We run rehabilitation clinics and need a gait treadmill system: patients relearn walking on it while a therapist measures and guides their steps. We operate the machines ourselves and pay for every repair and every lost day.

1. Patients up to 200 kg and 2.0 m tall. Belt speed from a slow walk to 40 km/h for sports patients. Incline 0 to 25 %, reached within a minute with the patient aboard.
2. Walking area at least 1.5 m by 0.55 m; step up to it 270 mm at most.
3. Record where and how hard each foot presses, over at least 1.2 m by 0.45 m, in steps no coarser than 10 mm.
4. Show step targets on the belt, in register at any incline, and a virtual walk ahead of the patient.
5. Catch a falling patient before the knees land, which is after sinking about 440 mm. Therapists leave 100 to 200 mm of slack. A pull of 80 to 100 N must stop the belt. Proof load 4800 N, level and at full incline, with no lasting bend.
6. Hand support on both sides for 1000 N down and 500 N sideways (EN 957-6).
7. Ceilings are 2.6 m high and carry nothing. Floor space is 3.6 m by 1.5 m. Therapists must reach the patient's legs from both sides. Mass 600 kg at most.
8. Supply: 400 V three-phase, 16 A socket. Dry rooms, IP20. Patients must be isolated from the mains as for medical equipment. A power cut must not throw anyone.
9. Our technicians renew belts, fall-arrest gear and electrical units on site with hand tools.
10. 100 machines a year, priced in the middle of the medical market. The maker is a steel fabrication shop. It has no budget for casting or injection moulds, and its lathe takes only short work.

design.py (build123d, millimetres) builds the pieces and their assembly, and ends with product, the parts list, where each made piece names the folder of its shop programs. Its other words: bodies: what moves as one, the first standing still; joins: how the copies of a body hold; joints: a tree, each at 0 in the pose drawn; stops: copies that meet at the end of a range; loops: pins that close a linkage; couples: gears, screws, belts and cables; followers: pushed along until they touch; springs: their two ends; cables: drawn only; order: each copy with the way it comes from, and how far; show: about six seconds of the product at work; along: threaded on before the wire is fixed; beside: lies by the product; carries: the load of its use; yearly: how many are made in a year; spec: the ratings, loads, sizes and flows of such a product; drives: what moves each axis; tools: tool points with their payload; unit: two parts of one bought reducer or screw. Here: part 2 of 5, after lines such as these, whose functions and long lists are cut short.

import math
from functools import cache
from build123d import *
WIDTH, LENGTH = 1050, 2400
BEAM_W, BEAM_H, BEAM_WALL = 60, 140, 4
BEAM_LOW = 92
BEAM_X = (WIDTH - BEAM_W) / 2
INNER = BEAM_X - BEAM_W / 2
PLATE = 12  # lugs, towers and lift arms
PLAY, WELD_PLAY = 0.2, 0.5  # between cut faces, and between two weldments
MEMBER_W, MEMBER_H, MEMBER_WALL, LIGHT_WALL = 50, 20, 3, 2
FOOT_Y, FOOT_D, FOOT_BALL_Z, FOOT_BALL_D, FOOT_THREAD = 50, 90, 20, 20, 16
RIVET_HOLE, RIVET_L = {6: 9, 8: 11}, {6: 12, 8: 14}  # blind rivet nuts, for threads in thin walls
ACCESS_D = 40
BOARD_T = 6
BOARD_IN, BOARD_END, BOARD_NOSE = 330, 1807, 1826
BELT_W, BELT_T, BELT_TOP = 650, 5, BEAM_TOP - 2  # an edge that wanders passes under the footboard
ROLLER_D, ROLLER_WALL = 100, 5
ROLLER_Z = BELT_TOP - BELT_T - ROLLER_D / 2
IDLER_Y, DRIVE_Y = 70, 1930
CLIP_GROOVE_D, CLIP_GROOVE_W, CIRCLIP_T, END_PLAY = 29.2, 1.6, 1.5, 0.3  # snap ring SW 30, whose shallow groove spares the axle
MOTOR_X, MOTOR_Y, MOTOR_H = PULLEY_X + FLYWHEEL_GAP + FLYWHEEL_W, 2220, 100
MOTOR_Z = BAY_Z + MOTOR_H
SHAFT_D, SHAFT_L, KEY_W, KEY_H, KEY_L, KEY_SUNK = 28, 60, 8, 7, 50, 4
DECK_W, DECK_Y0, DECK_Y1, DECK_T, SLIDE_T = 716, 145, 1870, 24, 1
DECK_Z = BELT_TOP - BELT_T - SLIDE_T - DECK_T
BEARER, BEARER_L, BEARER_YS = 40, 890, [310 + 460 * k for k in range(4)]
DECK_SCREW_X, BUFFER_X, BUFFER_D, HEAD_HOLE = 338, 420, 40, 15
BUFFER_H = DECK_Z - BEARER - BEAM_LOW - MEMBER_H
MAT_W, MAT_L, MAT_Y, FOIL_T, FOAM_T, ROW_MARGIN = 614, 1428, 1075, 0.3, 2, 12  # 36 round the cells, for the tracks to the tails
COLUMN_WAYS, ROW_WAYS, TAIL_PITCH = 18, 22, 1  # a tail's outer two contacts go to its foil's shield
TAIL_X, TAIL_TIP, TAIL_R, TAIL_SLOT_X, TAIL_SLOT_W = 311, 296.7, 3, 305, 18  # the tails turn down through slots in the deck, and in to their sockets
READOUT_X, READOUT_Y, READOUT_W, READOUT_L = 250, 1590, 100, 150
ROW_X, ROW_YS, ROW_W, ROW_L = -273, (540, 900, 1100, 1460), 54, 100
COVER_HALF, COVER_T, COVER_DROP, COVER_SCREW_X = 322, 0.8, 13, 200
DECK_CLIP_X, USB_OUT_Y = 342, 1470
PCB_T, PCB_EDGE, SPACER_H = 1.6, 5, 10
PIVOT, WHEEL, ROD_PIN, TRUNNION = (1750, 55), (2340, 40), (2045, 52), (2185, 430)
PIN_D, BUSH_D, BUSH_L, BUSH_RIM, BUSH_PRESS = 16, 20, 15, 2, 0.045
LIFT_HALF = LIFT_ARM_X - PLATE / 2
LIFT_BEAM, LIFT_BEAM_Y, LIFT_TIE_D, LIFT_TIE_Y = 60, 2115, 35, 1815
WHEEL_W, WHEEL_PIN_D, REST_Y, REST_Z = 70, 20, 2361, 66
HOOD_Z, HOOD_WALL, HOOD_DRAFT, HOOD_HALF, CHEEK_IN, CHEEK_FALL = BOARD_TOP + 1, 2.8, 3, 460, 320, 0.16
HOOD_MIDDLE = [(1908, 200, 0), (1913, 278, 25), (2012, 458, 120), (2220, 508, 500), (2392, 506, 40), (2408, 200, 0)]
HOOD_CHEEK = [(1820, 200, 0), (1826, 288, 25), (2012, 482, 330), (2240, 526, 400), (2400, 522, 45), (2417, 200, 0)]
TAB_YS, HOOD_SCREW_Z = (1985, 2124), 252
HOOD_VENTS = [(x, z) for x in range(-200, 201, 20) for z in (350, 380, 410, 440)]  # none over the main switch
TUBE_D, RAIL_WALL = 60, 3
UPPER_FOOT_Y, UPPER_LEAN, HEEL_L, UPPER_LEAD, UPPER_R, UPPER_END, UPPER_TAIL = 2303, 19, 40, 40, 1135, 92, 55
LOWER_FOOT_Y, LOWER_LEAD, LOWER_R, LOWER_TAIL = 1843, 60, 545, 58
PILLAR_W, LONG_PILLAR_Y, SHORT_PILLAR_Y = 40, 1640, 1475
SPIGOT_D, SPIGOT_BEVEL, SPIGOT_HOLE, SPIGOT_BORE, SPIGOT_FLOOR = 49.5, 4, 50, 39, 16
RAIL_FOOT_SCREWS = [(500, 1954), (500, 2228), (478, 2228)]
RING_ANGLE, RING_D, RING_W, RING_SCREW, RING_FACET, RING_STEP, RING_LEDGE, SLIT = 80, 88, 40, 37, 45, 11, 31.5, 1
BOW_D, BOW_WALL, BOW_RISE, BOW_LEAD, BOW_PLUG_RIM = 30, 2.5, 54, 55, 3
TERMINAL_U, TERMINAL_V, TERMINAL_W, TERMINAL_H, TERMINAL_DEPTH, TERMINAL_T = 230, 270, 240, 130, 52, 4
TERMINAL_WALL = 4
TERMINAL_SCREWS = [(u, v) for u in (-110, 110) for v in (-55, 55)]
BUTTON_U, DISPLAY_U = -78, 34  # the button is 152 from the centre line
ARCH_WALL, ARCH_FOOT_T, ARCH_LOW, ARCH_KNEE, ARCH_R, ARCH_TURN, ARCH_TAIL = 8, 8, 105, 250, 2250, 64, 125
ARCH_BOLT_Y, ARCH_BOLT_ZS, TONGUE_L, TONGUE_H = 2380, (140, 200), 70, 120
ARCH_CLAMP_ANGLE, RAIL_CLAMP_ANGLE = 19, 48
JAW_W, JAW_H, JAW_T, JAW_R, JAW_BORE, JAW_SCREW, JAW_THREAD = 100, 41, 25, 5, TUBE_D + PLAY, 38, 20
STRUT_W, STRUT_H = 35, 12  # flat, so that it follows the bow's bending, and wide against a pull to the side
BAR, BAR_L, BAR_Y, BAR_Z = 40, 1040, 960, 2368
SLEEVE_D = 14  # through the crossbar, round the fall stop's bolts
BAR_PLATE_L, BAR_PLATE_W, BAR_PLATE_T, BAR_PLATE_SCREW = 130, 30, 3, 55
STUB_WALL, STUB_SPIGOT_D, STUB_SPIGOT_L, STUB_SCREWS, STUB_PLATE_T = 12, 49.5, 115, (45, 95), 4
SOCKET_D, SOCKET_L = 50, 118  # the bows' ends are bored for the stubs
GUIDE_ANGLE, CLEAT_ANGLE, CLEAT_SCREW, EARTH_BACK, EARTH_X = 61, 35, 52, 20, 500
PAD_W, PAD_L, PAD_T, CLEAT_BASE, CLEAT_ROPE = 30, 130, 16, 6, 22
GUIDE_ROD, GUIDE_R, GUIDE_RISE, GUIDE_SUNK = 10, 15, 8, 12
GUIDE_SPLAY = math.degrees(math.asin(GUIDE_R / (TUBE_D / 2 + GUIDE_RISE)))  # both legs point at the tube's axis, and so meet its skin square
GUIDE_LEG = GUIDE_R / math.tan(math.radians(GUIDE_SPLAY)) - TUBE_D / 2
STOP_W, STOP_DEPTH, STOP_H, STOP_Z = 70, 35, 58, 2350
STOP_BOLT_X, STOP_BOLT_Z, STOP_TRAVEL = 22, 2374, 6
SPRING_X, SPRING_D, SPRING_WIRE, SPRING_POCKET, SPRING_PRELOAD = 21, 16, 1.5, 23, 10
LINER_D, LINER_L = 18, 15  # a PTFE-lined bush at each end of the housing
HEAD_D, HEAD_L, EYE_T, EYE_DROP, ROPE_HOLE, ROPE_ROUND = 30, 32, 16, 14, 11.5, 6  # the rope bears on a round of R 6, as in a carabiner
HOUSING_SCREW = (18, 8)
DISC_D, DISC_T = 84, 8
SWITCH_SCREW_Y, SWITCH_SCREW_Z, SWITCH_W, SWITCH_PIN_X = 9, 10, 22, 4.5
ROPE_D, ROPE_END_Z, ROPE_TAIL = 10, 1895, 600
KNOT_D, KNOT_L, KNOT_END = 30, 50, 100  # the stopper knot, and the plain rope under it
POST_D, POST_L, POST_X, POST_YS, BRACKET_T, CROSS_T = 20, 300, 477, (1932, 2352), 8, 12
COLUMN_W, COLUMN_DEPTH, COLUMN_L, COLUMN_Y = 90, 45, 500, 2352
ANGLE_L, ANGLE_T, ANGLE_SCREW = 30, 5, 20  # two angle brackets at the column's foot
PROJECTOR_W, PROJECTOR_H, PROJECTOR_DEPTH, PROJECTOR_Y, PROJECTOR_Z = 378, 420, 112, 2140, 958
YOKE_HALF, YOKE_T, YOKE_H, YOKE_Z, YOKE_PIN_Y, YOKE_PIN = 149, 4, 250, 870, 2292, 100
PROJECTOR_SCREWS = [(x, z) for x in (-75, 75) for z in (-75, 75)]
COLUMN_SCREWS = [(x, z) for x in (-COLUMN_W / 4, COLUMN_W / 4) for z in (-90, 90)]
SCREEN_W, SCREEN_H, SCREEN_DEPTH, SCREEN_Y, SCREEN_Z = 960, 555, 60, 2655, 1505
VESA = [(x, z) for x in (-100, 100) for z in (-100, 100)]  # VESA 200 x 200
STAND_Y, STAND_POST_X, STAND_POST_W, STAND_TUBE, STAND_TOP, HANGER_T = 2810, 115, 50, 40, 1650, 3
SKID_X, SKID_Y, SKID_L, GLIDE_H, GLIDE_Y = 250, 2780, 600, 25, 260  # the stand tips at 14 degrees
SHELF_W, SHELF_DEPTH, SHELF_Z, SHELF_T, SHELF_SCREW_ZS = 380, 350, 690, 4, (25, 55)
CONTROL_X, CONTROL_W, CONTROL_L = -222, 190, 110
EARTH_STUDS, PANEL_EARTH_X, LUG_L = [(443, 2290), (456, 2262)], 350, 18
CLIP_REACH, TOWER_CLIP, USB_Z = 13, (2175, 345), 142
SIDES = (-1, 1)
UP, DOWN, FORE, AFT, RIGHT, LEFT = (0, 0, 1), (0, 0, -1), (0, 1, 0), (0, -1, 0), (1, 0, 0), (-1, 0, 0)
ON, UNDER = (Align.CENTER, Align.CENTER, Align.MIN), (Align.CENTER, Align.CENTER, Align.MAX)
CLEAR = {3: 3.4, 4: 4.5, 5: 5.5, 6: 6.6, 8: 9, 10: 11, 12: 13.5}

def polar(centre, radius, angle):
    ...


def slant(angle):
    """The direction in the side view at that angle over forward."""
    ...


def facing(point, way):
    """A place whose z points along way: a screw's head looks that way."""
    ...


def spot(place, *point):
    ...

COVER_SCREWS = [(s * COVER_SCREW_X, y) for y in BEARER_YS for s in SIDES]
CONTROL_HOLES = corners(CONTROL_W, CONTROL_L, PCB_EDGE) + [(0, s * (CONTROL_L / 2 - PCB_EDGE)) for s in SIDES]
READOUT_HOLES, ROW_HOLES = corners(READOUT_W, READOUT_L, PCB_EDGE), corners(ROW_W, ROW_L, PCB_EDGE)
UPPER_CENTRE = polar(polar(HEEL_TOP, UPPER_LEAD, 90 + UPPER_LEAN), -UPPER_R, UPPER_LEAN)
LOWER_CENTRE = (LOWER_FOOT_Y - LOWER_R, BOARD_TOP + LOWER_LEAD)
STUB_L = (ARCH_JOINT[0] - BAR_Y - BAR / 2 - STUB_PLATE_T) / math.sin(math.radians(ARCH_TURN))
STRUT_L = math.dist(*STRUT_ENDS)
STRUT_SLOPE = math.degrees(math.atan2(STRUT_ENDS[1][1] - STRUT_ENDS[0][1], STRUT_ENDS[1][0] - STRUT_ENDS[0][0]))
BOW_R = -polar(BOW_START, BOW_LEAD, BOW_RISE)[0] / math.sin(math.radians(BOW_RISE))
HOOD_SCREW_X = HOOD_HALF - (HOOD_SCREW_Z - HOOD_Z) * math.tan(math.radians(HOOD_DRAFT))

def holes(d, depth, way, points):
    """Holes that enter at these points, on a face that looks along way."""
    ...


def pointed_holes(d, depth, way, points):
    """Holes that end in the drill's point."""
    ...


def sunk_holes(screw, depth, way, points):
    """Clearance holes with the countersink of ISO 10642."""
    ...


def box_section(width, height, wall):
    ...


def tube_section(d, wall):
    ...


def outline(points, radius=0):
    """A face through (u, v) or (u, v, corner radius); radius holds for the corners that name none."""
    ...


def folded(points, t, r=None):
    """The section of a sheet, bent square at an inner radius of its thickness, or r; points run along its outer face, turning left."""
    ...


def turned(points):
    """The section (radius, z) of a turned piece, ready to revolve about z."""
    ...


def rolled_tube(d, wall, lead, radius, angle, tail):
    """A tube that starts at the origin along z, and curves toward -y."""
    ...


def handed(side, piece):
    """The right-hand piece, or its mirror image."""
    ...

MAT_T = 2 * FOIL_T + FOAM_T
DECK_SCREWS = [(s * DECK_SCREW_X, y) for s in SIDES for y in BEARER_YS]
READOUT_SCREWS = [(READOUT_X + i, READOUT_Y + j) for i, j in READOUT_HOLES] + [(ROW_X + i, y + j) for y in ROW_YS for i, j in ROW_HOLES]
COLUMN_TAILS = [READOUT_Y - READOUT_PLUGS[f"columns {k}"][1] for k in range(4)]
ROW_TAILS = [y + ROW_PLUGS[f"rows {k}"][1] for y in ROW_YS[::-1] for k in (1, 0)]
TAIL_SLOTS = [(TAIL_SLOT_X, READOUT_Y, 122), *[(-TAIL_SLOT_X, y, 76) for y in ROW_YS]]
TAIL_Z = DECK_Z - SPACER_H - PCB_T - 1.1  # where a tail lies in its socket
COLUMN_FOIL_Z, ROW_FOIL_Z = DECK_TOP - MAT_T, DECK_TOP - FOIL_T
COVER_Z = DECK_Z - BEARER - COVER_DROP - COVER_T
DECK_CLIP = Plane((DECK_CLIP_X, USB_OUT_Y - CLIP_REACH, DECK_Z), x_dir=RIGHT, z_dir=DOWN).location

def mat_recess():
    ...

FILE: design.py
def make_deck():
    with BuildPart() as deck:
        extrude(outline([(-DECK_W / 2, DECK_Y0), (DECK_W / 2, DECK_Y0), (DECK_W / 2, DECK_Y1), (-DECK_W / 2, DECK_Y1)], 10), DECK_T)
        extrude(Plane.XY.offset(DECK_T) * mat_recess(), -MAT_T, mode=Mode.SUBTRACT)
        with BuildSketch():
            for x, y, length in TAIL_SLOTS:
                with Locations((x, y)):
                    SlotOverall(length, TAIL_SLOT_W, rotation=90)
        extrude(amount=DECK_T, mode=Mode.SUBTRACT)
        sunk_holes(6, DECK_T, UP, [(*p, DECK_T) for p in DECK_SCREWS])
        holes(2, 16, DOWN, [(*p, 0) for p in READOUT_SCREWS])
        holes(3, 17, DOWN, [(*spot(DECK_CLIP, 0, 0)[:2], 0)])
    return deck.part


def make_bearer():
    with BuildPart() as bearer:
        extrude(Plane.YZ * box_section(BEARER, BEARER, MEMBER_WALL), BEARER_L / 2, both=True)
        holes(RIVET_HOLE[6], 2 * MEMBER_WALL, UP, [(s * DECK_SCREW_X, 0, BEARER / 2) for s in SIDES])
        holes(HEAD_HOLE, MEMBER_WALL, UP, [(s * BUFFER_X, 0, BEARER / 2) for s in SIDES])
        holes(CLEAR[8], MEMBER_WALL, DOWN, [(s * BUFFER_X, 0, -BEARER / 2) for s in SIDES])
        holes(4, MEMBER_WALL, DOWN, [(s * COVER_SCREW_X, 0, -BEARER / 2) for s in SIDES])
    return bearer.part


def make_board_cover():  # a pan under the bearers: it keeps the boards and their leads from the belt's return run and its dust
    t, half, top = COVER_T, COVER_HALF, DECK_Z - 1 - COVER_Z
    middle, reach = (BEARER_YS[0] + BEARER_YS[-1]) / 2, (BEARER_YS[-1] - BEARER_YS[0] + BEARER) / 2 + 3
    with BuildPart() as cover:
        extrude(Plane.XZ.offset(-middle) * folded([(-half, top), (-half, 0), (half, 0), (half, top)], t), reach - 3, both=True)
        with Locations(*[(0, y, COVER_DROP) for y in BEARER_YS]):
            Box(2 * half, BEARER + 2, top, align=ON, mode=Mode.SUBTRACT)
        with Locations((half, USB_OUT_Y, top)):
            Box(10, 14, 10, align=UNDER, mode=Mode.SUBTRACT)
        extrude(Plane.YZ * folded([(middle - reach, COVER_DROP), (middle - reach, 0), (middle + reach, 0), (middle + reach, COVER_DROP)], t), half - 3, both=True)
        holes(CLEAR[4], t, DOWN, [(*p, 0) for p in COVER_SCREWS])
    return cover.part


def layer(left, right, length, t):
    with BuildPart() as sheet:
        extrude(outline([(left, -length / 2), (right, -length / 2), (right, length / 2), (left, length / 2)], 10), t)
    return sheet.part


def foil(left, z, tails, ways):
    """A film that lies at height z, with tails at its right edge."""
    low, out = TAIL_Z - z, TAIL_X + FOIL_T
    section = folded([(TAIL_TIP, low), (out, low), (out, FOIL_T), (MAT_W / 2 - 1, FOIL_T)], FOIL_T, TAIL_R)
    with BuildPart() as film:
        add(layer(left, MAT_W / 2, MAT_L, FOIL_T))
        for y in tails:
            extrude(Plane.XZ.offset(MAT_Y - y) * section, (ways + 1) * TAIL_PITCH / 2, both=True)
    return film.part


def make_column_foil():  # 64 silver strips along the belt, whose tracks run round the front and right margins to four tails; a shield underneath; the print isn't drawn
    return foil(ROW_MARGIN - MAT_W / 2, COLUMN_FOIL_Z, COLUMN_TAILS, COLUMN_WAYS)


def make_dielectric():
    return layer(ROW_MARGIN - MAT_W / 2, MAT_W / 2, MAT_L, FOAM_T)


def make_row_foil():  # 160 silver strips across the belt, whose tracks run in the left margin to eight tails; a shield on top; the print isn't drawn
    return handed(-1, foil(-MAT_W / 2, ROW_FOIL_Z, ROW_TAILS, ROW_WAYS))


def make_slide_sheet():  # silicone-oiled under a waxed belt: friction 0.15, and 0.17 when it is due for oil, so 200 kg take 334 of the drive's 510 N
    return layer(-BOARD_IN, BOARD_IN, DECK_Y1 - DECK_Y0, SLIDE_T)


def bare_board(width, length, screws):
    with BuildPart() as board:
        Box(width, length, PCB_T, align=ON)
        holes(3.2, PCB_T, DOWN, [(*p, 0) for p in screws])
    return board.part


def make_readout_board():
    return bare_board(READOUT_W, READOUT_L, READOUT_HOLES)


def make_row_board():  # drives 40 rows
    return bare_board(ROW_W, ROW_L, ROW_HOLES)


def make_control_board():
    return bare_board(CONTROL_W, CONTROL_L, CONTROL_HOLES)


# ---- lift frame

def make_lift_arm():
    (y, z), (wheel_y, wheel_z) = PIVOT, WHEEL
    with BuildPart() as arm:
        shape = [(y - 28, z - 27), (LIFT_BEAM_Y - 45, 14), (wheel_y + 26, 14), (wheel_y + 50, REST_Z, 10), (wheel_y - 40, REST_Z), (LIFT_BEAM_Y + 45, 89),
                 (LIFT_BEAM_Y - 45, 89), (y - 28, z + 27)]
        extrude(Plane.YZ * outline([(p[0] - y, p[1] - z, *p[2:]) for p in shape], 20), PLATE / 2, both=True)
        holes(BUSH_D, PLATE, RIGHT, [(PLATE / 2, 0, 0)])
        holes(16, PLATE, RIGHT, [(PLATE / 2, wheel_y - y, wheel_z - z)])
    return arm.part


def make_lift_beam():
    with BuildPart() as beam:
        extrude(Plane.YZ * box_section(LIFT_BEAM, LIFT_BEAM, BEAM_WALL), LIFT_HALF, both=True)
    return beam.part


def make_lift_tie():
    with BuildPart() as tie:
        extrude(Plane.YZ * tube_section(LIFT_TIE_D, BEAM_WALL), LIFT_HALF, both=True)
    return tie.part


def make_rod_lug():
    root = LIFT_BEAM_Y - LIFT_BEAM / 2 - ROD_PIN[0]
    with BuildPart() as lug:
        extrude(Plane.YZ * outline([(-24, -24, 22), (root, -24), (root, 24), (-24, 24, 22)]), PLATE / 2, both=True)
        holes(PIN_D + 0.25, PLATE, RIGHT, [(PLATE / 2, 0, 0)])
    return lug.part


# ---- hood

def inset(points, wall):
    """The outline moved inward by the wall; its two ends stay at their height."""
    ways = [(Vector(*b[:2]) - Vector(*a[:2])).normalized() for a, b in zip(points, points[1:])]
    normals = [Vector(w.Y, -w.X) for w in ways]
    shifts = [Vector(1 / normals[0].X, 0), *((a + b) / (1 + a.dot(b)) for a, b in zip(normals, normals[1:])), Vector(1 / normals[-1].X, 0)]
    return [(p[0] + wall * s.X, p[1] + wall * s.Y, p[2] and p[2] - wall) for p, s in zip(points, shifts)]


@cache
def hood_body(wall):
    """The hood's outer form, or with a wall the room inside: a middle that stops short over the belt, between two cheeks that reach back over the pulley."""
    lean = math.tan(math.radians(HOOD_DRAFT))
    inner = Plane((CHEEK_IN + wall, 0, HOOD_Z), z_dir=(1, 0, -lean))
    outer = Plane((HOOD_HALF - wall * math.hypot(1, lean), 0, HOOD_Z), z_dir=(-1, 0, -lean))
    with BuildPart() as cheek:
        extrude(Plane.YZ.offset(CHEEK_IN - 20) * outline(inset(HOOD_CHEEK, wall)), 200, dir=(1, 0, -CHEEK_FALL))
        split(bisect_by=inner)
        split(bisect_by=outer)
        for plane, radius in ((outer, 15), (inner, 8)):
            wall_face = min(cheek.faces().filter_by(GeomType.PLANE), key=lambda f: abs(plane.to_local_coords(f.center()).Z))
            fillet(wall_face.edges().sort_by(Axis.Z)[1:], radius - wall)
    with BuildPart() as body:
        extrude(Plane.YZ * outline(inset(HOOD_MIDDLE, wall)), CHEEK_IN + 36, both=True)
        add(cheek.part)
        mirror(cheek.part, about=Plane.YZ)
        split(bisect_by=Plane.XY.offset(HOOD_Z - 2 * wall))
        middle = [f for f in body.faces() if f.bounding_box().size.X > CHEEK_IN and f.bounding_box().size.Z > 1]
        fillet([e for f in middle for e in f.edges() if e.bounding_box().size.X < CHEEK_IN], 8 + wall)
    return body.part


def hood_screw(side, y):
    return (side * HOOD_SCREW_X, y, HOOD_SCREW_Z), Vector(side, 0, math.tan(math.radians(HOOD_DRAFT))).normalized()


def make_hood():
    (y1, z1, _), (y0, z0, _) = HOOD_MIDDLE[-2:]
    way = Vector(0, z1 - z0, y0 - y1).normalized()
    with BuildPart() as hood:
        add(hood_body(0))
        add(hood_body(HOOD_WALL), mode=Mode.SUBTRACT)
        for point, out in (hood_screw(s, y) for s in SIDES for y in TAB_YS):
            holes(CLEAR[6], 3 * HOOD_WALL, out, [Vector(point) + out * HOOD_WALL])
        holes(11, 3 * HOOD_WALL, way, [Vector(x, y0 + (y1 - y0) * (z - z0) / (z1 - z0), z) + way * HOOD_WALL for x, z in HOOD_VENTS])
    return hood.part


# ---- hand rails

def make_upper_rail():
    return rolled_tube(TUBE_D, RAIL_WALL, UPPER_LEAD, UPPER_R, UPPER_END - UPPER_LEAN, UPPER_TAIL)


def make_lower_rail():
    return rolled_tube(TUBE_D, RAIL_WALL, LOWER_LEAD, LOWER_R, 90, LOWER_TAIL)


def make_rail_heel():  # a mitred stub under the rolled tube, whose ends are square
    with BuildPart() as heel:
        extrude(Plane.XY.offset(HEEL_L) * tube_section(TUBE_D, RAIL_WALL), -2 * HEEL_L)
        split(bisect_by=Plane((0, 0, 0), z_dir=slant(90 - UPPER_LEAN)))
    return heel.part


def pillar(y):
    """Stands between the rails; its ends follow their curves."""
    with BuildPart() as bar:
        with BuildSketch(Plane.YZ):
            with Locations((0, 900)):
                Rectangle(PILLAR_W, 600)
            with Locations((UPPER_CENTRE[0] - y, UPPER_CENTRE[1])):
                Circle(UPPER_R - TUBE_D / 2, mode=Mode.INTERSECT)
            with Locations((LOWER_CENTRE[0] - y, LOWER_CENTRE[1])):
                Circle(LOWER_R + TUBE_D / 2, mode=Mode.SUBTRACT)
        extrude(amount=PLATE / 2, both=True)
    return bar.part


def make_long_pillar():
    return pillar(LONG_PILLAR_Y)


def make_short_pillar():
    return pillar(SHORT_PILLAR_Y)


def rail_foot():
    with BuildPart() as plate:
        extrude(outline([(-BEAM_W / 2, BOARD_END + 1), (BEAM_W / 2, BOARD_END + 1), (BEAM_W / 2, LENGTH - 1), (-BEAM_W / 2, LENGTH - 1)], 2), BOARD_T)
        holes(SPIGOT_D + 2 * PLAY, BOARD_T, UP, [(0, y, BOARD_T) for y in (LOWER_FOOT_Y, UPPER_FOOT_Y)])
        sunk_holes(6, BOARD_T, UP, [(x - BEAM_X, y, BOARD_T) for x, y in RAIL_FOOT_SCREWS])
        sunk_holes(6, BOARD_T, DOWN, [(POST_X - BEAM_X, y, 0) for y in POST_YS])
    return plate.part


def make_left_rail_foot():
    return handed(-1, rail_foot())


def make_right_rail_foot():
    return handed(1, rail_foot())


SPIGOT_L = BEAM_H - BEAM_WALL
SPIGOT_BORE_L = BOARD_T + SPIGOT_L - SPIGOT_FLOOR


def make_rail_spigot():  # its bevel is welded flush from above; it reaches through the beam to its floor, and takes the rail's moment
    r = SPIGOT_D / 2
    with BuildPart() as spigot:
        revolve(turned([(0, BOARD_T), (r - SPIGOT_BEVEL, BOARD_T), (r, BOARD_T - SPIGOT_BEVEL), (r, 2 - SPIGOT_L), (r - 2, -SPIGOT_L), (0, -SPIGOT_L)]), Axis.Z)
        holes(SPIGOT_BORE, SPIGOT_BORE_L, UP, [(0, 0, BOARD_T)])
        holes(12, SPIGOT_FLOOR, DOWN, [(0, 0, -SPIGOT_L)])
    return spigot.part


def make_cross_rail():
    return rolled_tube(BOW_D, BOW_WALL, BOW_LEAD, BOW_R, 2 * BOW_RISE, BOW_LEAD)


def make_rail_plug():
    r, bore = BOW_D / 2, BOW_D / 2 - BOW_WALL - PLAY
    with BuildPart() as plug:
        revolve(turned([(4, 0), (r, 0), (r, BOW_PLUG_RIM), (bore, BOW_PLUG_RIM), (bore, 21), (bore - 1, 22), (4, 22)]), Axis.Z)
    return plug.part


RING_BORE, RING_SEAT = TUBE_D + PLAY, 39


def make_ring_saddle():  # the upper half of a ring clamp; the cross rail stands on its boss
    way = (*polar((0, 0), 1, BOW_RISE), 0)
    facet = [polar(polar((0, 0), RING_FACET, BOW_RISE), BOW_D / 2 + 1, BOW_RISE + s * 90) for s in SIDES]
    with BuildPart() as saddle:
        with BuildSketch():
            Circle(RING_D / 2)
            add(outline([(0, 0), polar((0, 0), RING_D / 2, BOW_RISE - 36), *facet, polar((0, 0), RING_D / 2, BOW_RISE + 36)]))
            Circle(RING_BORE / 2, mode=Mode.SUBTRACT)
            split(bisect_by=Plane.ZX.offset(SLIT / 2))
        extrude(amount=RING_W / 2, both=True)
        holes(CLEAR[8], RING_FACET, way, [Vector(way) * RING_FACET])
        holes(14, RING_SEAT, way, [Vector(way) * RING_SEAT])
        holes(6, 14, AFT, [(s * RING_SCREW, SLIT / 2, 0) for s in SIDES])
    return saddle.part


def make_ring_cap():
    with BuildPart() as cap:
        with BuildSketch():
            Circle(RING_D / 2)
            Circle(RING_BORE / 2, mode=Mode.SUBTRACT)
            split(bisect_by=Plane.XZ.offset(SLIT / 2))
        extrude(amount=RING_W / 2, both=True)
        holes(CLEAR[6], RING_D, FORE, [(s * RING_SCREW, 0, 0) for s in SIDES])
        with Locations(*[(s * (RING_LEDGE + 10), -RING_STEP) for s in SIDES]):
            Box(20, RING_D, RING_W, align=(Align.CENTER, Align.MAX, Align.CENTER), mode=Mode.SUBTRACT)
    return cap.part


TERMINAL_LEAD = (60, 30)


def make_terminal_plate():
    with BuildPart() as plate:
        with BuildSketch():
            RectangleRounded(TERMINAL_W, TERMINAL_H, 10)
        extrude(amount=TERMINAL_T)
        holes(CLEAR[4], TERMINAL_T, DOWN, [(*p, 0) for p in TERMINAL_SCREWS])
        holes(12.5, TERMINAL_T, DOWN, [(*TERMINAL_LEAD, 0)])
    return plate.part


def make_terminal_case():
    wall = TERMINAL_WALL
    with BuildPart() as case:
        with BuildSketch():
            RectangleRounded(TERMINAL_W, TERMINAL_H, 10)
        extrude(amount=TERMINAL_DEPTH)
        chamfer(case.edges().group_by(Axis.Z)[-1], 1)
        with BuildSketch():
            RectangleRounded(TERMINAL_W - 2 * wall, TERMINAL_H - 2 * wall, 10 - wall)
        extrude(amount=TERMINAL_DEPTH - wall, mode=Mode.SUBTRACT)
        with Locations(*TERMINAL_SCREWS):
            Cylinder(8, TERMINAL_DEPTH - wall, align=ON)
        holes(5, 12, DOWN, [(*p, 0) for p in TERMINAL_SCREWS])
        holes(22.5, wall, UP, [(BUTTON_U, 0, TERMINAL_DEPTH)])  # IEC 60947-5-1, 22.5
        with Locations((DISPLAY_U, 0, TERMINAL_DEPTH)):
            Box(121, 77, wall, align=UNDER, mode=Mode.SUBTRACT)
    return case.part


# ---- arch

def on_bow(angle, out=0.0, along=0.0):
    """A point beside a bow, in the bow's own coordinates: out from its centre line, and along its tangent."""
    return (0, *polar(polar((-ARCH_R, ARCH_KNEE - ARCH_LOW), ARCH_R + out, angle), along, 90 + angle))


GUIDE_WAY = tuple(Vector(slant(GUIDE_ANGLE)).rotate(Axis((0, 0, 0), slant(GUIDE_ANGLE - 90)), GUIDE_SPLAY))  # along the guide's long leg
GUIDE_TIP = Plane(Pos(0, 0, -TUBE_D / 2) * Rot(0, GUIDE_SPLAY, 0)).offset(TUBE_D / 2 - GUIDE_SUNK)  # that leg's end, in the guide's own coordinates


def make_left_bow():
    with BuildPart() as bow:
        add(rolled_tube(TUBE_D, ARCH_WALL, ARCH_KNEE - ARCH_LOW, ARCH_R, ARCH_TURN, ARCH_TAIL))
        pointed_holes(SOCKET_D, SOCKET_L, slant(90 + ARCH_TURN), [on_bow(ARCH_TURN, 0, ARCH_TAIL)])
        holes(CLEAR[6], 8, slant(180 + ARCH_TURN), [on_bow(ARCH_TURN, -TUBE_D / 2, ARCH_TAIL - s) for s in STUB_SCREWS])
        holes(4, 8, slant(ARCH_TURN), [on_bow(ARCH_TURN, TUBE_D / 2, ARCH_TAIL - EARTH_BACK)])
    return bow.part


def make_right_bow():
    with BuildPart() as bow:
        add(make_left_bow())
        holes(GUIDE_ROD + 0.25, 2 * ARCH_WALL, GUIDE_WAY, [Vector(on_bow(GUIDE_ANGLE)) + Vector(GUIDE_WAY) * TUBE_D / 2])
    return bow.part


def make_rope_guide():  # a staple of rod: its long leg is the pilot in the right bow, its short one stands on the tube, and both are welded all round
    axis = (0, -TUBE_D / 2)
    with BuildPart() as staple:
        with BuildLine(Plane.XZ):
            Line(*[polar(axis, TUBE_D / 2 + out, 90 - GUIDE_SPLAY) for out in (-GUIDE_SUNK, GUIDE_LEG)])
            CenterArc((0, GUIDE_RISE), GUIDE_R, -GUIDE_SPLAY, 180 + 2 * GUIDE_SPLAY)
            Line(*[polar(axis, TUBE_D / 2 + out, 90 + GUIDE_SPLAY) for out in (GUIDE_LEG, 0)])
        with BuildSketch(GUIDE_TIP):
            Circle(GUIDE_ROD / 2)
        sweep()
    return staple.part


def make_cleat_pad():  # welded along the right bow, as a flat seat with full threads for the cleat
    with BuildPart() as pad:
        Box(PAD_W, PAD_L, PAD_T, align=UNDER)
        holes(8, PAD_T, UP, [(0, s * CLEAT_SCREW, 0) for s in SIDES])
    return pad.part


def make_arch_foot():
    with BuildPart() as plate:
        with BuildSketch(Plane.XZ):
            RectangleRounded(BEAM_W, BEAM_H, 6)
        extrude(amount=-ARCH_FOOT_T)
    return plate.part


def make_arch_tongue():  # goes into the beam's open end
    with BuildPart() as tongue:
        extrude(Plane.YZ * outline([(0, -TONGUE_H / 2), (0, TONGUE_H / 2), (-TONGUE_L, TONGUE_H / 2, 15), (-TONGUE_L, -TONGUE_H / 2, 15)]), PLATE / 2, both=True)
        holes(10, PLATE, RIGHT, [(PLATE / 2, ARCH_BOLT_Y - LENGTH, z - BEAM_LOW - BEAM_H / 2) for z in ARCH_BOLT_ZS])
    return tongue.part


def jaw():
    """Half of a split clamp on a tube along z."""
    with BuildPart() as half:
        with BuildSketch():
            add(outline([(-JAW_W / 2, SLIT), (JAW_W / 2, SLIT), (JAW_W / 2, JAW_H, JAW_R), (-JAW_W / 2, JAW_H, JAW_R)]))
            Circle(JAW_BORE / 2, mode=Mode.SUBTRACT)
        extrude(amount=JAW_T / 2, both=True)
    return half.part


def make_strut_jaw():
    with BuildPart() as half:
        add(jaw())
        holes(CLEAR[8], JAW_H, FORE, [(s * JAW_SCREW, JAW_H, 0) for s in SIDES])
    return half.part


def make_clamp_jaw():  # the screws' tips show at its back
    with BuildPart() as half:
        add(jaw())
        holes(8, JAW_THREAD, FORE, [(s * JAW_SCREW, JAW_H, 0) for s in SIDES])
        pointed_holes(CLEAR[8], JAW_H - JAW_THREAD, AFT, [(s * JAW_SCREW, 0, 0) for s in SIDES])
    return half.part


STRUT_MITRES = (RAIL_CLAMP_ANGLE - STRUT_SLOPE, ARCH_CLAMP_ANGLE - STRUT_SLOPE)


def make_strut():
    low, high = (STRUT_H / 2 * math.tan(math.radians(a)) for a in STRUT_MITRES)
    with BuildPart() as strut:
        extrude(Plane.YZ * outline([(low, -STRUT_H / 2), (STRUT_L + high, -STRUT_H / 2), (STRUT_L - high, STRUT_H / 2), (-low, STRUT_H / 2)]), STRUT_W / 2, both=True)
    return strut.part


def make_crossbar():
    with BuildPart() as bar:
        extrude(Plane.YZ * box_section(BAR, BAR, BEAM_WALL), BAR_L / 2, both=True)
        holes(SLEEVE_D + 0.25, BAR, AFT, [(s * STOP_BOLT_X, -BAR / 2, STOP_BOLT_Z - BAR_Z) for s in SIDES])
        holes(4, 2 * BEAM_WALL, UP, [(s * EARTH_X, 0, BAR / 2) for s in SIDES])
        holes(4, 2 * BEAM_WALL, DOWN, [(s * BAR_PLATE_SCREW, 0, -BAR / 2) for s in SIDES])
    return bar.part


def make_bar_plate():  # under the crossbar, where the rope passes
    with BuildPart() as plate:
        with BuildSketch():
            RectangleRounded(BAR_PLATE_L, BAR_PLATE_W, 8)
        extrude(amount=BAR_PLATE_T)
        holes(CLEAR[4], BAR_PLATE_T, DOWN, [(s * BAR_PLATE_SCREW, 0, 0) for s in SIDES])
    return plate.part


def make_bar_sleeve():  # welded in flush, so that the bolts clamp solid steel
    with BuildPart() as sleeve:
        extrude(tube_section(SLEEVE_D, (SLEEVE_D - CLEAR[8]) / 2), BAR / 2, both=True)
    return sleeve.part


def make_arch_stub():  # its spigot goes into the bow
    r, spigot, bore = TUBE_D / 2, STUB_SPIGOT_D / 2, TUBE_D / 2 - STUB_WALL
    with BuildPart() as stub:
        revolve(turned([(bore, -STUB_SPIGOT_L), (spigot - 1, -STUB_SPIGOT_L), (spigot, 1 - STUB_SPIGOT_L), (spigot, 0), (r, 0), (r, STUB_L + r), (bore, STUB_L + r)]), Axis.Z)
        split(bisect_by=Plane((0, 0, STUB_L), z_dir=slant(-ARCH_TURN)))
        holes(6, STUB_WALL, AFT, [(0, -spigot, -s) for s in STUB_SCREWS])
        holes(7, STUB_WALL, FORE, [(0, spigot, -EARTH_BACK)])
    return stub.part


def make_stub_plate():  # closes the stub's mitre
    with BuildPart() as plate:
        with BuildSketch(Plane.XZ):
            SlotOverall(TUBE_D + 8, TUBE_D, rotation=90)
        extrude(amount=STUB_PLATE_T)
    return plate.part


# ---- fall stop

def make_stop_housing():
    with BuildPart() as housing:
        with BuildSketch():
            RectangleRounded(STOP_W, STOP_DEPTH, 2)
        extrude(amount=STOP_H)
        holes(LINER_D, STOP_H, UP, [(0, 0, STOP_H)])
        holes(SPRING_D + 2, SPRING_POCKET, UP, [(s * SPRING_X, 0, STOP_H) for s in SIDES])
        holes(4, 10, AFT, [(HOUSING_SCREW[0], -STOP_DEPTH / 2, HOUSING_SCREW[1])])
        holes(CLEAR[8], STOP_DEPTH, AFT, [(s * STOP_BOLT_X, -STOP_DEPTH / 2, STOP_BOLT_Z - STOP_Z) for s in SIDES])
        holes(4, 12, RIGHT, [(STOP_W / 2, s * SWITCH_SCREW_Y, SWITCH_SCREW_Z) for s in SIDES])
    return housing.part


PLUNGER_L, PLUNGER_TOP, RELIEF_W, RELIEF_D = STOP_H + STOP_TRAVEL, 26, 3, 9.4


def make_plunger():  # the rope runs through the eye in its flat head; M12 at the top
    r, head, relief, top = PIN_D / 2 - 0.02, HEAD_D / 2, RELIEF_D / 2, PLUNGER_L
    with BuildPart() as plunger:
        revolve(turned([(0, -HEAD_L), (head - 2, -HEAD_L), (head, 2 - HEAD_L), (head, 0), (r, 0), (r, top - 0.5), (r - 0.5, top), (relief, top),
                        (relief, top + RELIEF_W), (6, top + RELIEF_W), (6, top + PLUNGER_TOP - 1), (5, top + PLUNGER_TOP), (0, top + PLUNGER_TOP)]), Axis.Z)
        for s in SIDES:
            split(bisect_by=Plane((s * EYE_T / 2, 0, 0), z_dir=(-s, 0, 0)))
        holes(ROPE_HOLE, EYE_T, RIGHT, [(EYE_T / 2, 0, -EYE_DROP)])
        fillet([e for e in plunger.edges().filter_by(GeomType.CIRCLE) if abs(e.radius - ROPE_HOLE / 2) < 0.01], ROPE_ROUND)
    return plunger.part

def make_stop_disc():  # opens the switch, then lands on the housing and carries the fall
    with BuildPart() as disc:
        Cylinder(DISC_D / 2, DISC_T, align=ON)
        holes(12.25, DISC_T, DOWN, [(0, 0, 0)])
    return disc.part


SPRING_L = SPRING_POCKET + STOP_TRAVEL


def make_stop_spring():  # two of 3.4 N/mm: 68 N as fitted, and 81 N where the switch opens, which takes 90 N on the rope at a friction of 0.08 in the bushes
    with BuildPart() as spring:
        extrude(tube_section(SPRING_D, SPRING_WIRE), SPRING_L)
    return spring.part


# ---- projector bracket

def make_bracket_post():
    with BuildPart() as post:
        Cylinder(POST_D / 2, POST_L, align=ON)
        holes(6, 20, DOWN, [(0, 0, 0)])
        holes(6, 20, UP, [(0, 0, POST_L)])
    return post.part


def side_bar():  # set in to pass the upper rail
    (rear, front), ear, out, inside = POST_YS, 14, INNER - 5, INNER - 55
    with BuildPart() as bar:
        extrude(outline([(inside, rear - ear), (POST_X + ear, rear - ear), (POST_X + ear, rear + ear), (out, rear + ear), (out, front - ear), (POST_X + ear, front - ear),
                         (POST_X + ear, front + ear), (inside, front + ear)], 10), BRACKET_T)
        sunk_holes(6, BRACKET_T, UP, [(POST_X, rear, BRACKET_T)])
        holes(CLEAR[6], BRACKET_T, UP, [(POST_X, front, BRACKET_T)])
    return bar.part


def make_left_side_bar():
    return handed(-1, side_bar())


def make_right_side_bar():
    return handed(1, side_bar())


def make_cross_plate():  # thick against twist, so that the projector's own frequency lies near 11 Hz, far over a runner's steps
    half = [(POST_X + 18, -22, 14), (POST_X + 18, 18, 14), (170, 22, 60), (110, 55, 30)]
    with BuildPart() as plate:
        right = [(110, -55, 30), (170, -22, 60), *half]
        extrude(outline(right + [(-x, y, r) for x, y, r in right[::-1]]), CROSS_T)
        sunk_holes(6, CROSS_T, UP, [(s * POST_X, 0, CROSS_T) for s in SIDES])
        holes(CLEAR[8], CROSS_T, DOWN, [(s * COLUMN_W / 4, 0, 0) for s in SIDES])
        holes(8, CROSS_T, DOWN, [(s * COLUMN_W / 4, -COLUMN_DEPTH / 2 - ANGLE_SCREW, 0) for s in SIDES])
    return plate.part


COLUMN_FACE, PROJECTOR_BACK = COLUMN_Y - COLUMN_DEPTH / 2, PROJECTOR_Y + PROJECTOR_DEPTH


def make_column_yoke():
    half, pin = YOKE_HALF - YOKE_T, YOKE_PIN_Y - COLUMN_FACE
    with BuildPart() as yoke:
        extrude(folded([(half, pin - 16), (half, 0), (-half, 0), (-half, pin - 16)], YOKE_T), YOKE_H / 2, both=True)
        holes(CLEAR[8], YOKE_T, FORE, [(x, 0, z) for x, z in COLUMN_SCREWS])
        holes(RIVET_HOLE[6], 2 * half, RIGHT, [(half, pin, s * YOKE_PIN) for s in SIDES])
    return yoke.part


def make_projector_yoke():  # tilts about the upper screws, and is clamped by the knobs
    pin = YOKE_PIN_Y - PROJECTOR_BACK
    with BuildPart() as yoke:
        extrude(folded([(-YOKE_HALF, pin + 20), (-YOKE_HALF, 0), (YOKE_HALF, 0), (YOKE_HALF, pin + 20)], YOKE_T), YOKE_H / 2, both=True)
        holes(CLEAR[4], YOKE_T, AFT, [(x, 0, z) for x, z in PROJECTOR_SCREWS])
        holes(CLEAR[6], 2 * YOKE_HALF, RIGHT, [(YOKE_HALF, pin, YOKE_PIN)])
        with BuildSketch(Plane.YZ):
            with Locations((pin, -YOKE_PIN)):
                SlotCenterToCenter(16, 7)
        extrude(amount=YOKE_HALF, both=True, mode=Mode.SUBTRACT)
    return yoke.part


# ---- screen stand

STAND_BASE = GLIDE_H + STAND_TUBE
SCREEN_BACK = SCREEN_Y + SCREEN_DEPTH
HANGER_HALF = STAND_POST_X + STAND_POST_W / 2 + HANGER_T


def stand_post():
    with BuildPart() as post:
        extrude(box_section(STAND_POST_W, STAND_TUBE, LIGHT_WALL), STAND_TOP - STAND_BASE)
        holes(RIVET_HOLE[6], 2 * LIGHT_WALL, RIGHT, [(STAND_POST_W / 2, 0, SCREEN_Z + z - STAND_BASE) for _, z in VESA[:2]])
        holes(RIVET_HOLE[6], 2 * LIGHT_WALL, AFT, [(0, -STAND_TUBE / 2, SHELF_Z + z - STAND_BASE) for z in SHELF_SCREW_ZS])
    return post.part


def make_left_post():
    return handed(-1, stand_post())


def make_right_post():
    return handed(1, stand_post())


def make_stand_skid():
    with BuildPart() as skid:
        extrude(Plane.XZ * box_section(STAND_TUBE, STAND_TUBE, BEAM_WALL), SKID_L / 2, both=True)
        holes(RIVET_HOLE[8], 2 * BEAM_WALL, DOWN, [(0, s * GLIDE_Y, -STAND_TUBE / 2) for s in SIDES])
    return skid.part


def make_stand_tie():
    with BuildPart() as tie:
        extrude(Plane.YZ * box_section(STAND_TUBE, STAND_TUBE, BEAM_WALL), SKID_X - STAND_TUBE / 2, both=True)
    return tie.part


def make_screen_hanger():
    reach = STAND_Y - SCREEN_BACK
    with BuildPart() as hanger:
        extrude(folded([(-HANGER_HALF, reach + 16), (-HANGER_HALF, 0), (HANGER_HALF, 0), (HANGER_HALF, reach + 16)], HANGER_T), 125, both=True)
        holes(CLEAR[6], HANGER_T, AFT, [(x, 0, z) for x, z in VESA])
        holes(CLEAR[6], 2 * HANGER_HALF, RIGHT, [(HANGER_HALF, reach, z) for _, z in VESA[:2]])
    return hanger.part


def make_shelf():
    with BuildPart() as shelf:
        extrude(Plane.YZ * folded([(-SHELF_DEPTH, 0), (0, 0), (0, 70)], SHELF_T), SHELF_W / 2, both=True)
        fillet(shelf.edges().filter_by(Axis.Z).group_by(Axis.Y)[0], 20)
        holes(CLEAR[6], SHELF_T, FORE, [(s * STAND_POST_X, 0, z) for s in SIDES for z in SHELF_SCREW_ZS])
    return shelf.part


# ---- standard parts

HEX_AF = {4: 7, 5: 8, 6: 10, 8: 13, 10: 16, 12: 18, 16: 24}
NYLOC_M12 = 14.4
KEY_AF = {3: 2.5, 4: 3, 5: 4, 6: 5, 8: 6, 10: 8, 12: 10}


def hexagon(af, low, high, mode=Mode.ADD):
    with BuildSketch() as section:
        RegularPolygon(af / 2, 6, major_radius=False)
    extrude(Plane.XY.offset(low) * section.sketch, high - low, mode=mode)


@cache
def cap_screw(d, length):
    """ISO 4762"""
    with BuildPart() as screw:
        Cylinder({3: 5.5, 4: 7, 5: 8.5, 6: 10, 8: 13, 10: 16, 12: 18}[d] / 2, d, align=ON)
        Cylinder(d / 2, length, align=UNDER)
        hexagon(KEY_AF[d], 0.45 * d, d, Mode.SUBTRACT)
    return screw.part


@cache
def button_screw(d, length):
    """ISO 7380"""
    r, high = {4: 7.6, 5: 9.5, 6: 10.5, 8: 14, 10: 17.5}[d] / 2, 0.55 * d
    with BuildPart() as screw:
        revolve(turned([(0, -length), (d / 2, -length), (d / 2, 0), (r, 0), (r, 0.3 * high), (0.45 * r, high), (0, high)]), Axis.Z)
        hexagon(0.62 * d, 0.4 * high, high, Mode.SUBTRACT)
    return screw.part


@cache
def sunk_screw(d, length):
    """ISO 10642"""
    with BuildPart() as screw:
        revolve(turned([(0, -length), (d / 2, -length), (d / 2, -0.62 * d), (1.12 * d, 0), (0, 0)]), Axis.Z)
        hexagon(0.62 * d, -0.44 * d, 0, Mode.SUBTRACT)
    return screw.part


@cache
def hex_bolt(d, length):
    """ISO 4017"""
    with BuildPart() as bolt:
        hexagon(HEX_AF[d], 0, 0.65 * d)
        Cylinder(d / 2, length, align=UNDER)
    return bolt.part


@cache
def set_screw(d, length):
    """ISO 4026"""
    with BuildPart() as screw:
        Cylinder(d / 2, length, align=UNDER)
        hexagon(d / 2, -d / 2, 0, Mode.SUBTRACT)
    return screw.part


@cache
def pan_screw(d, length):
    with BuildPart() as screw:
        Cylinder(0.93 * d, 0.8 * d, align=ON)
        Cylinder(d / 2, length, align=UNDER)
    return screw.part


@cache
def shoulder_screw(length, d=PIN_D):
    """ISO 7379, shoulder 16 with M12 x 18, or 20 with M16 x 22; z = 0 is where the shoulder seats."""
    r, tip, head, high, key = {16: (6, 18, 12, 11, 8), 20: (8, 22, 15, 14, 10)}[d]
    with BuildPart() as screw:
        revolve(turned([(0, -tip), (r, -tip), (r, 0), (d / 2, 0), (d / 2, length), (head, length), (head, length + high), (0, length + high)]), Axis.Z)
        hexagon(key, length + 5, length + high, Mode.SUBTRACT)
    return screw.part


@cache
def nut(d, high, af=None):
    with BuildPart() as body:
        hexagon(af or HEX_AF[d], 0, high)
        holes(d, high, UP, [(0, 0, high)])
    return body.part


@cache
def ring(outer, bore, high):
    """A washer, spacer, insert or bearing ring."""
    with BuildPart() as body:
        extrude(tube_section(outer, (outer - bore) / 2), high)
    return body.part


@cache
def flange_nut(d, high, af, flange):
    """DIN 6923, serrated"""
    with BuildPart() as body:
        Cylinder(flange / 2, 0.18 * d, align=ON)
        hexagon(af, 0, high)
        holes(d, high, UP, [(0, 0, high)])
    return body.part


RIVET_NECK = 4


@cache
def rivet_nut(d):  # as set, flush with the wall at z = 0; the bulge behind the wall is left off
    r = RIVET_HOLE[d] / 2 + 0.02
    with BuildPart() as body:
        revolve(turned([(d / 2 + 0.4, 0), (r, 0), (r, -RIVET_L[d]), (d / 2, -RIVET_L[d]), (d / 2, -RIVET_NECK), (d / 2 + 0.4, -RIVET_NECK)]), Axis.Z)
    return body.part


def make_earth_lug():
    """Ring terminal M6; its barrel points along y."""
    with BuildPart() as lug:
        Cylinder(6, 1, align=ON)
        Box(5, LUG_L, 1, align=(Align.CENTER, Align.MIN, Align.MIN))
        with Locations((0, LUG_L, 0)):
            Box(5, 9, 4, align=(Align.CENTER, Align.MAX, Align.MIN))
        holes(6.4, 1, DOWN, [(0, 0, 0)])
    return lug.part


CLIP_T = 1


@cache
def cable_clip(d):
    """A P-clip on z = 0, with its screw at the origin; the cable runs along x, at y = -CLIP_REACH."""
    with BuildPart() as clip:
        with BuildSketch(Plane.YZ):
            add(outline([(-CLIP_REACH, 0), (6, 0), (6, 2 * CLIP_T), (-CLIP_REACH, 2 * CLIP_T)]))
            with Locations((-CLIP_REACH, d / 2 + CLIP_T + 0.1)):
                Circle(d / 2 + CLIP_T + 0.1)
                Circle(d / 2 + 0.1, mode=Mode.SUBTRACT)
        extrude(amount=5, both=True)
        holes(CLEAR[4], 2 * CLIP_T, DOWN, [(0, 0, 0)])
    return clip.part


def make_cable_tie():
    """Round a 60 tube along z, and the leads on its -x side."""
    def loop(out):
        r, small, reach = TUBE_D / 2 + 0.02 + out, 6 + out, TUBE_D / 2 + 1
        angle = 180 - math.degrees(math.acos((r - small) / reach))
        with BuildSketch() as shape:
            Circle(r)
            with Locations((-reach, 0)):
                Circle(small)
            add(outline([polar((0, 0), r, angle), polar((-reach, 0), small, angle), polar((-reach, 0), small, -angle), polar((0, 0), r, -angle)]))
        return shape.sketch
    with BuildPart() as tie:
        extrude(loop(1) - loop(0), 2.4, both=True)
    return tie.part


def make_circlip():
    """Snap ring SW 30, 2.3 x 1.5 in section."""
    with BuildPart() as clip:
        with BuildSketch():
            add(tube_section(CLIP_GROOVE_D + 2 * 2.3, 2.3))
            Rectangle(22, 3, align=(Align.MIN, Align.CENTER), mode=Mode.SUBTRACT)
        extrude(amount=CIRCLIP_T)
    return clip.part


def make_bush():
    """Flanged sintered bronze bush 16 x 20 x 15; z = 0 is the back of its flange."""
    r, bore = (BUSH_D + BUSH_PRESS) / 2, PIN_D / 2 + 0.03
    with BuildPart() as bush:
        revolve(turned([(bore, BUSH_RIM - BUSH_L), (r, BUSH_RIM - BUSH_L), (r, 0), (14, 0), (14, BUSH_RIM), (bore, BUSH_RIM)]), Axis.Z)
    return bush.part


def make_spacer():
    """Hexagon spacer M3, male and female."""
    with BuildPart() as spacer:
        hexagon(5.5, 0, SPACER_H)
        Cylinder(1.5, 6, align=UNDER)
        holes(3, 7, UP, [(0, 0, SPACER_H)])
    return spacer.part


def make_insert():
    with BuildPart() as insert:
        extrude(tube_section(5, 0.5), -8)
    return insert.part


def make_key():
    """DIN 6885 A, 8 x 7 x 50, along x."""
    with BuildPart() as key:
        with BuildSketch():
            SlotOverall(KEY_L, KEY_W)
        extrude(amount=KEY_H)
    return key.part


def make_magnet():
    with BuildPart() as magnet:
        Cylinder(3, 3, align=ON)
    return magnet.part


RIB_GRIP = 0.04  # a tube plug's ribs are drawn as squeezed by the tube


@cache
def round_plug(rim, bore, high=4, depth=18):
    with BuildPart() as plug:
        Cylinder(rim / 2, high, align=ON)
        fillet(plug.edges().sort_by(Axis.Z)[-1], high / 2)
        extrude(tube_section(bore - 2, 2), -depth)
        for z in range(3, depth, 5):
            extrude(Plane.XY.offset(-z) * tube_section(bore + 2 * RIB_GRIP, 2), -1)
    return plug.part


def make_access_cap():
    """Its eight barbs snap in behind the beam's wall."""
    r, back = ACCESS_D / 2 - 0.2, -BEAM_WALL - 0.4
    with BuildPart() as cap:
        revolve(turned([(0, 1.5), (r + 2, 1.5, 1), (r + 2, 0), (r, 0), (r, back), (r + 0.8, back - 0.5), (r - 0.4, back - 5), (r - 1.1, back - 5), (r - 1.1, 0), (0, 0)]), Axis.Z)
        with PolarLocations(r, 8):
            Box(6, 6, 12, align=UNDER, mode=Mode.SUBTRACT)
    return cap.part


@cache
def box_plug(width, height, wall, high=4, depth=12):
    with BuildPart() as plug:
        with BuildSketch():
            RectangleRounded(width, height, wall + 2)
        extrude(amount=high)
        fillet(plug.edges().group_by(Axis.Z)[-1], high / 2)
        with BuildSketch():
            RectangleRounded(width - 2 * wall - 2, height - 2 * wall - 2, 1)
            Rectangle(width - 2 * wall - 6, height - 2 * wall - 6, mode=Mode.SUBTRACT)
        extrude(amount=-depth)
        with BuildSketch(*[Plane.XY.offset(-z) for z in range(3, depth, 5)]):
            RectangleRounded(width - 2 * (wall - RIB_GRIP), height - 2 * (wall - RIB_GRIP), 2 + RIB_GRIP)
            Rectangle(width - 2 * wall - 6, height - 2 * wall - 6, mode=Mode.SUBTRACT)
        extrude(amount=-1)
    return plug.part


@cache
def gland(thread, af, length, bore):
    with BuildPart() as body:
        Cylinder(thread / 2, length, align=UNDER)
        hexagon(af, 0, 3.5)
        revolve(turned([(0, 3.5), (thread / 2, 3.5), (thread / 2, 5.5), (af / 2 + 0.8, 5.5), (af / 2 + 0.8, 17), (thread / 2, 22), (0, 22)]), Axis.Z)
        holes(bore, 22 + length, UP, [(0, 0, 22)])
    return body.part


def make_cleat():  # a rope clutch: in its closed tunnel a cam grips the rope until the lever on top is lifted; the sealed screw at its side sets the pull at which it slips
    with BuildPart() as cleat:
        with BuildSketch():
            SlotOverall(PAD_L, PAD_W, rotation=90)
        extrude(amount=CLEAT_BASE)
        extrude(Plane.YZ * outline([(-40, CLEAT_BASE), (40, CLEAT_BASE), (36, 44, 6), (-36, 44, 6)]), PAD_W / 2 - 1, both=True)
        extrude(Plane.YZ * outline([(-28, 44), (28, 44), (40, 48), (40, 52, 2), (-28, 52, 4)]), 10, both=True)
        with Locations(facing((PAD_W / 2 - 1, 0, CLEAT_ROPE + 12), RIGHT)):
            Cylinder(6, 3, align=ON)
        holes(ROPE_D + 1, PAD_L, FORE, [(0, PAD_L / 2, CLEAT_ROPE)])
        holes(CLEAR[8], CLEAT_BASE, DOWN, [(0, s * CLEAT_SCREW, 0) for s in SIDES])
    return cleat.part


def make_rope_stopper():  # a figure-of-eight knot, too thick for the cleat's tunnel: it is tied once the tail is threaded, and undone to renew the rope
    with BuildPart() as knot:
        revolve(turned([(ROPE_D / 2, 0), (KNOT_D / 2, 0, 8), (KNOT_D / 2, -KNOT_L, 8), (ROPE_D / 2, -KNOT_L)]), Axis.Z)
    return knot.part


def make_column_bracket():
    """Its corner lies on x, against a face that looks along -y."""
    with BuildPart() as bracket:
        extrude(Plane.YZ * outline([(0, 0), (0, ANGLE_L), (-ANGLE_T, ANGLE_L), (-ANGLE_L, ANGLE_T), (-ANGLE_L, 0)]), 14, both=True)
        with Locations((0, -ANGLE_T, ANGLE_T)):
            Box(22, ANGLE_L, ANGLE_L, align=(Align.CENTER, Align.MAX, Align.MIN), mode=Mode.SUBTRACT)
        holes(CLEAR[8], ANGLE_T, FORE, [(0, 0, ANGLE_SCREW)])
        holes(CLEAR[8], ANGLE_T, DOWN, [(0, -ANGLE_SCREW, 0)])
    return bracket.part


def make_foot_pad():
    with BuildPart() as pad:
        revolve(turned([(0, 0), (FOOT_D / 2, 0), (FOOT_D / 2, 13, 3), (20, 21), (16, 24), (0, 24)]), Axis.Z)
        with Locations((0, 0, FOOT_BALL_Z)):
            Sphere(FOOT_BALL_D / 2 + 0.05, mode=Mode.SUBTRACT)
    return pad.part


def make_foot_stem():
    with BuildPart() as stem:
        Sphere(FOOT_BALL_D / 2)
        Cylinder(4.5, 14, align=ON)
        hexagon(19, 14, 26)
        with Locations((0, 0, 26)):
            Cylinder(FOOT_THREAD / 2, 75, align=ON)
    return stem.part


def make_glide():
    with BuildPart() as glide:
        revolve(turned([(0, 0), (20, 0), (20, 12, 3), (9, 18), (9, GLIDE_H), (4, GLIDE_H), (4, GLIDE_H + 15), (0, GLIDE_H + 15)]), Axis.Z)
    return glide.part


def make_buffer():  # rubber between two tapped steel plates, as pressed by the deck
    with BuildPart() as buffer:
        Cylinder(BUFFER_D / 2, BUFFER_H, align=ON)
        holes(8, 13, DOWN, [(0, 0, 0)])
        holes(8, 13, UP, [(0, 0, BUFFER_H)])
    return buffer.part


def make_wheel():
    r, half, bore = WHEEL[1], WHEEL_W / 2 - PLAY, WHEEL_PIN_D / 2 + 0.05
    with BuildPart() as wheel:
        revolve(turned([(bore, -half), (16, -half), (18, 4 - half), (r, 4 - half, 4), (r, half - 4, 4), (18, half - 4), (16, half), (bore, half)]), Axis.Z)
    return wheel.part


def make_knob():
    with BuildPart() as knob:
        revolve(turned([(0, -16), (3, -16), (3, 0), (9, 0), (9, 12), (22, 16, 3), (22, 28, 5), (0, 28)]), Axis.Z)
    return knob.part


def make_column():
    """T-slot profile 45 x 90, slot 10, its cores tapped M8 at the foot."""
    slot = [(-5, 1), (-5, -6), (-10, -6), (-10, -8.5), (-6, -12.5), (6, -12.5), (10, -8.5), (10, -6), (5, -6), (5, 1)]
    with BuildPart() as column:
        with BuildSketch():
            RectangleRounded(COLUMN_W, COLUMN_DEPTH, 3)
            RectangleRounded(18, 39, 3, mode=Mode.SUBTRACT)
            with GridLocations(COLUMN_W - 12, COLUMN_DEPTH - 12, 2, 2):
                RectangleRounded(7, 7, 1.5, mode=Mode.SUBTRACT)
            with Locations(*[Location((s * COLUMN_W / 4, t * COLUMN_DEPTH / 2), 90 - 90 * t) for s in SIDES for t in SIDES], *[Location((s * COLUMN_W / 2, 0), -90 * s) for s in SIDES]):
                add(outline(slot), mode=Mode.SUBTRACT)
        extrude(amount=COLUMN_L)
        holes(8, 25, DOWN, [(s * COLUMN_W / 4, 0, 0) for s in SIDES])
    return column.part


def make_slot_nut():
    """Lies in the slot of a face that looks along -y; y = 0 is that face."""
    with BuildPart() as body:
        extrude(outline([(-4.8, 1), (4.8, 1), (4.8, 6), (9.5, 6), (9.5, 8.5), (6, 12), (-6, 12), (-9.5, 8.5), (-9.5, 6), (-4.8, 6)]), 10, both=True)
        holes(8, 13, AFT, [(0, 0, 0)])
    return body.part


# ---- belts

def belt_line(span, big, small):
    """The wire round two wheels, at the origin and at span along y, in the plane x = 0."""
    angle = math.degrees(math.acos((big - small) / span))
    a, b = (0, 0), (span, 0)
    with BuildLine(Plane.YZ) as line:
        Line(polar(a, big, angle), polar(b, small, angle))
        ThreePointArc(polar(b, small, angle), polar(b, small, 0), polar(b, small, -angle))
        Line(polar(b, small, -angle), polar(a, big, -angle))
        ThreePointArc(polar(a, big, -angle), polar(a, big, 180), polar(a, big, angle))
    return Wire(line.edges())


def make_running_belt():
    span, r = DRIVE_Y - IDLER_Y, ROLLER_D / 2
    with BuildPart() as belt:
        extrude(Face(belt_line(span, r + BELT_T, r + BELT_T), [belt_line(span, r, r)]), BELT_W / 2, both=True)
    return belt.part


DRIVE_SPAN = math.hypot(MOTOR_Y - DRIVE_Y, MOTOR_Z - ROLLER_Z)
DRIVE_SLOPE = math.degrees(math.atan2(MOTOR_Z - ROLLER_Z, MOTOR_Y - DRIVE_Y))
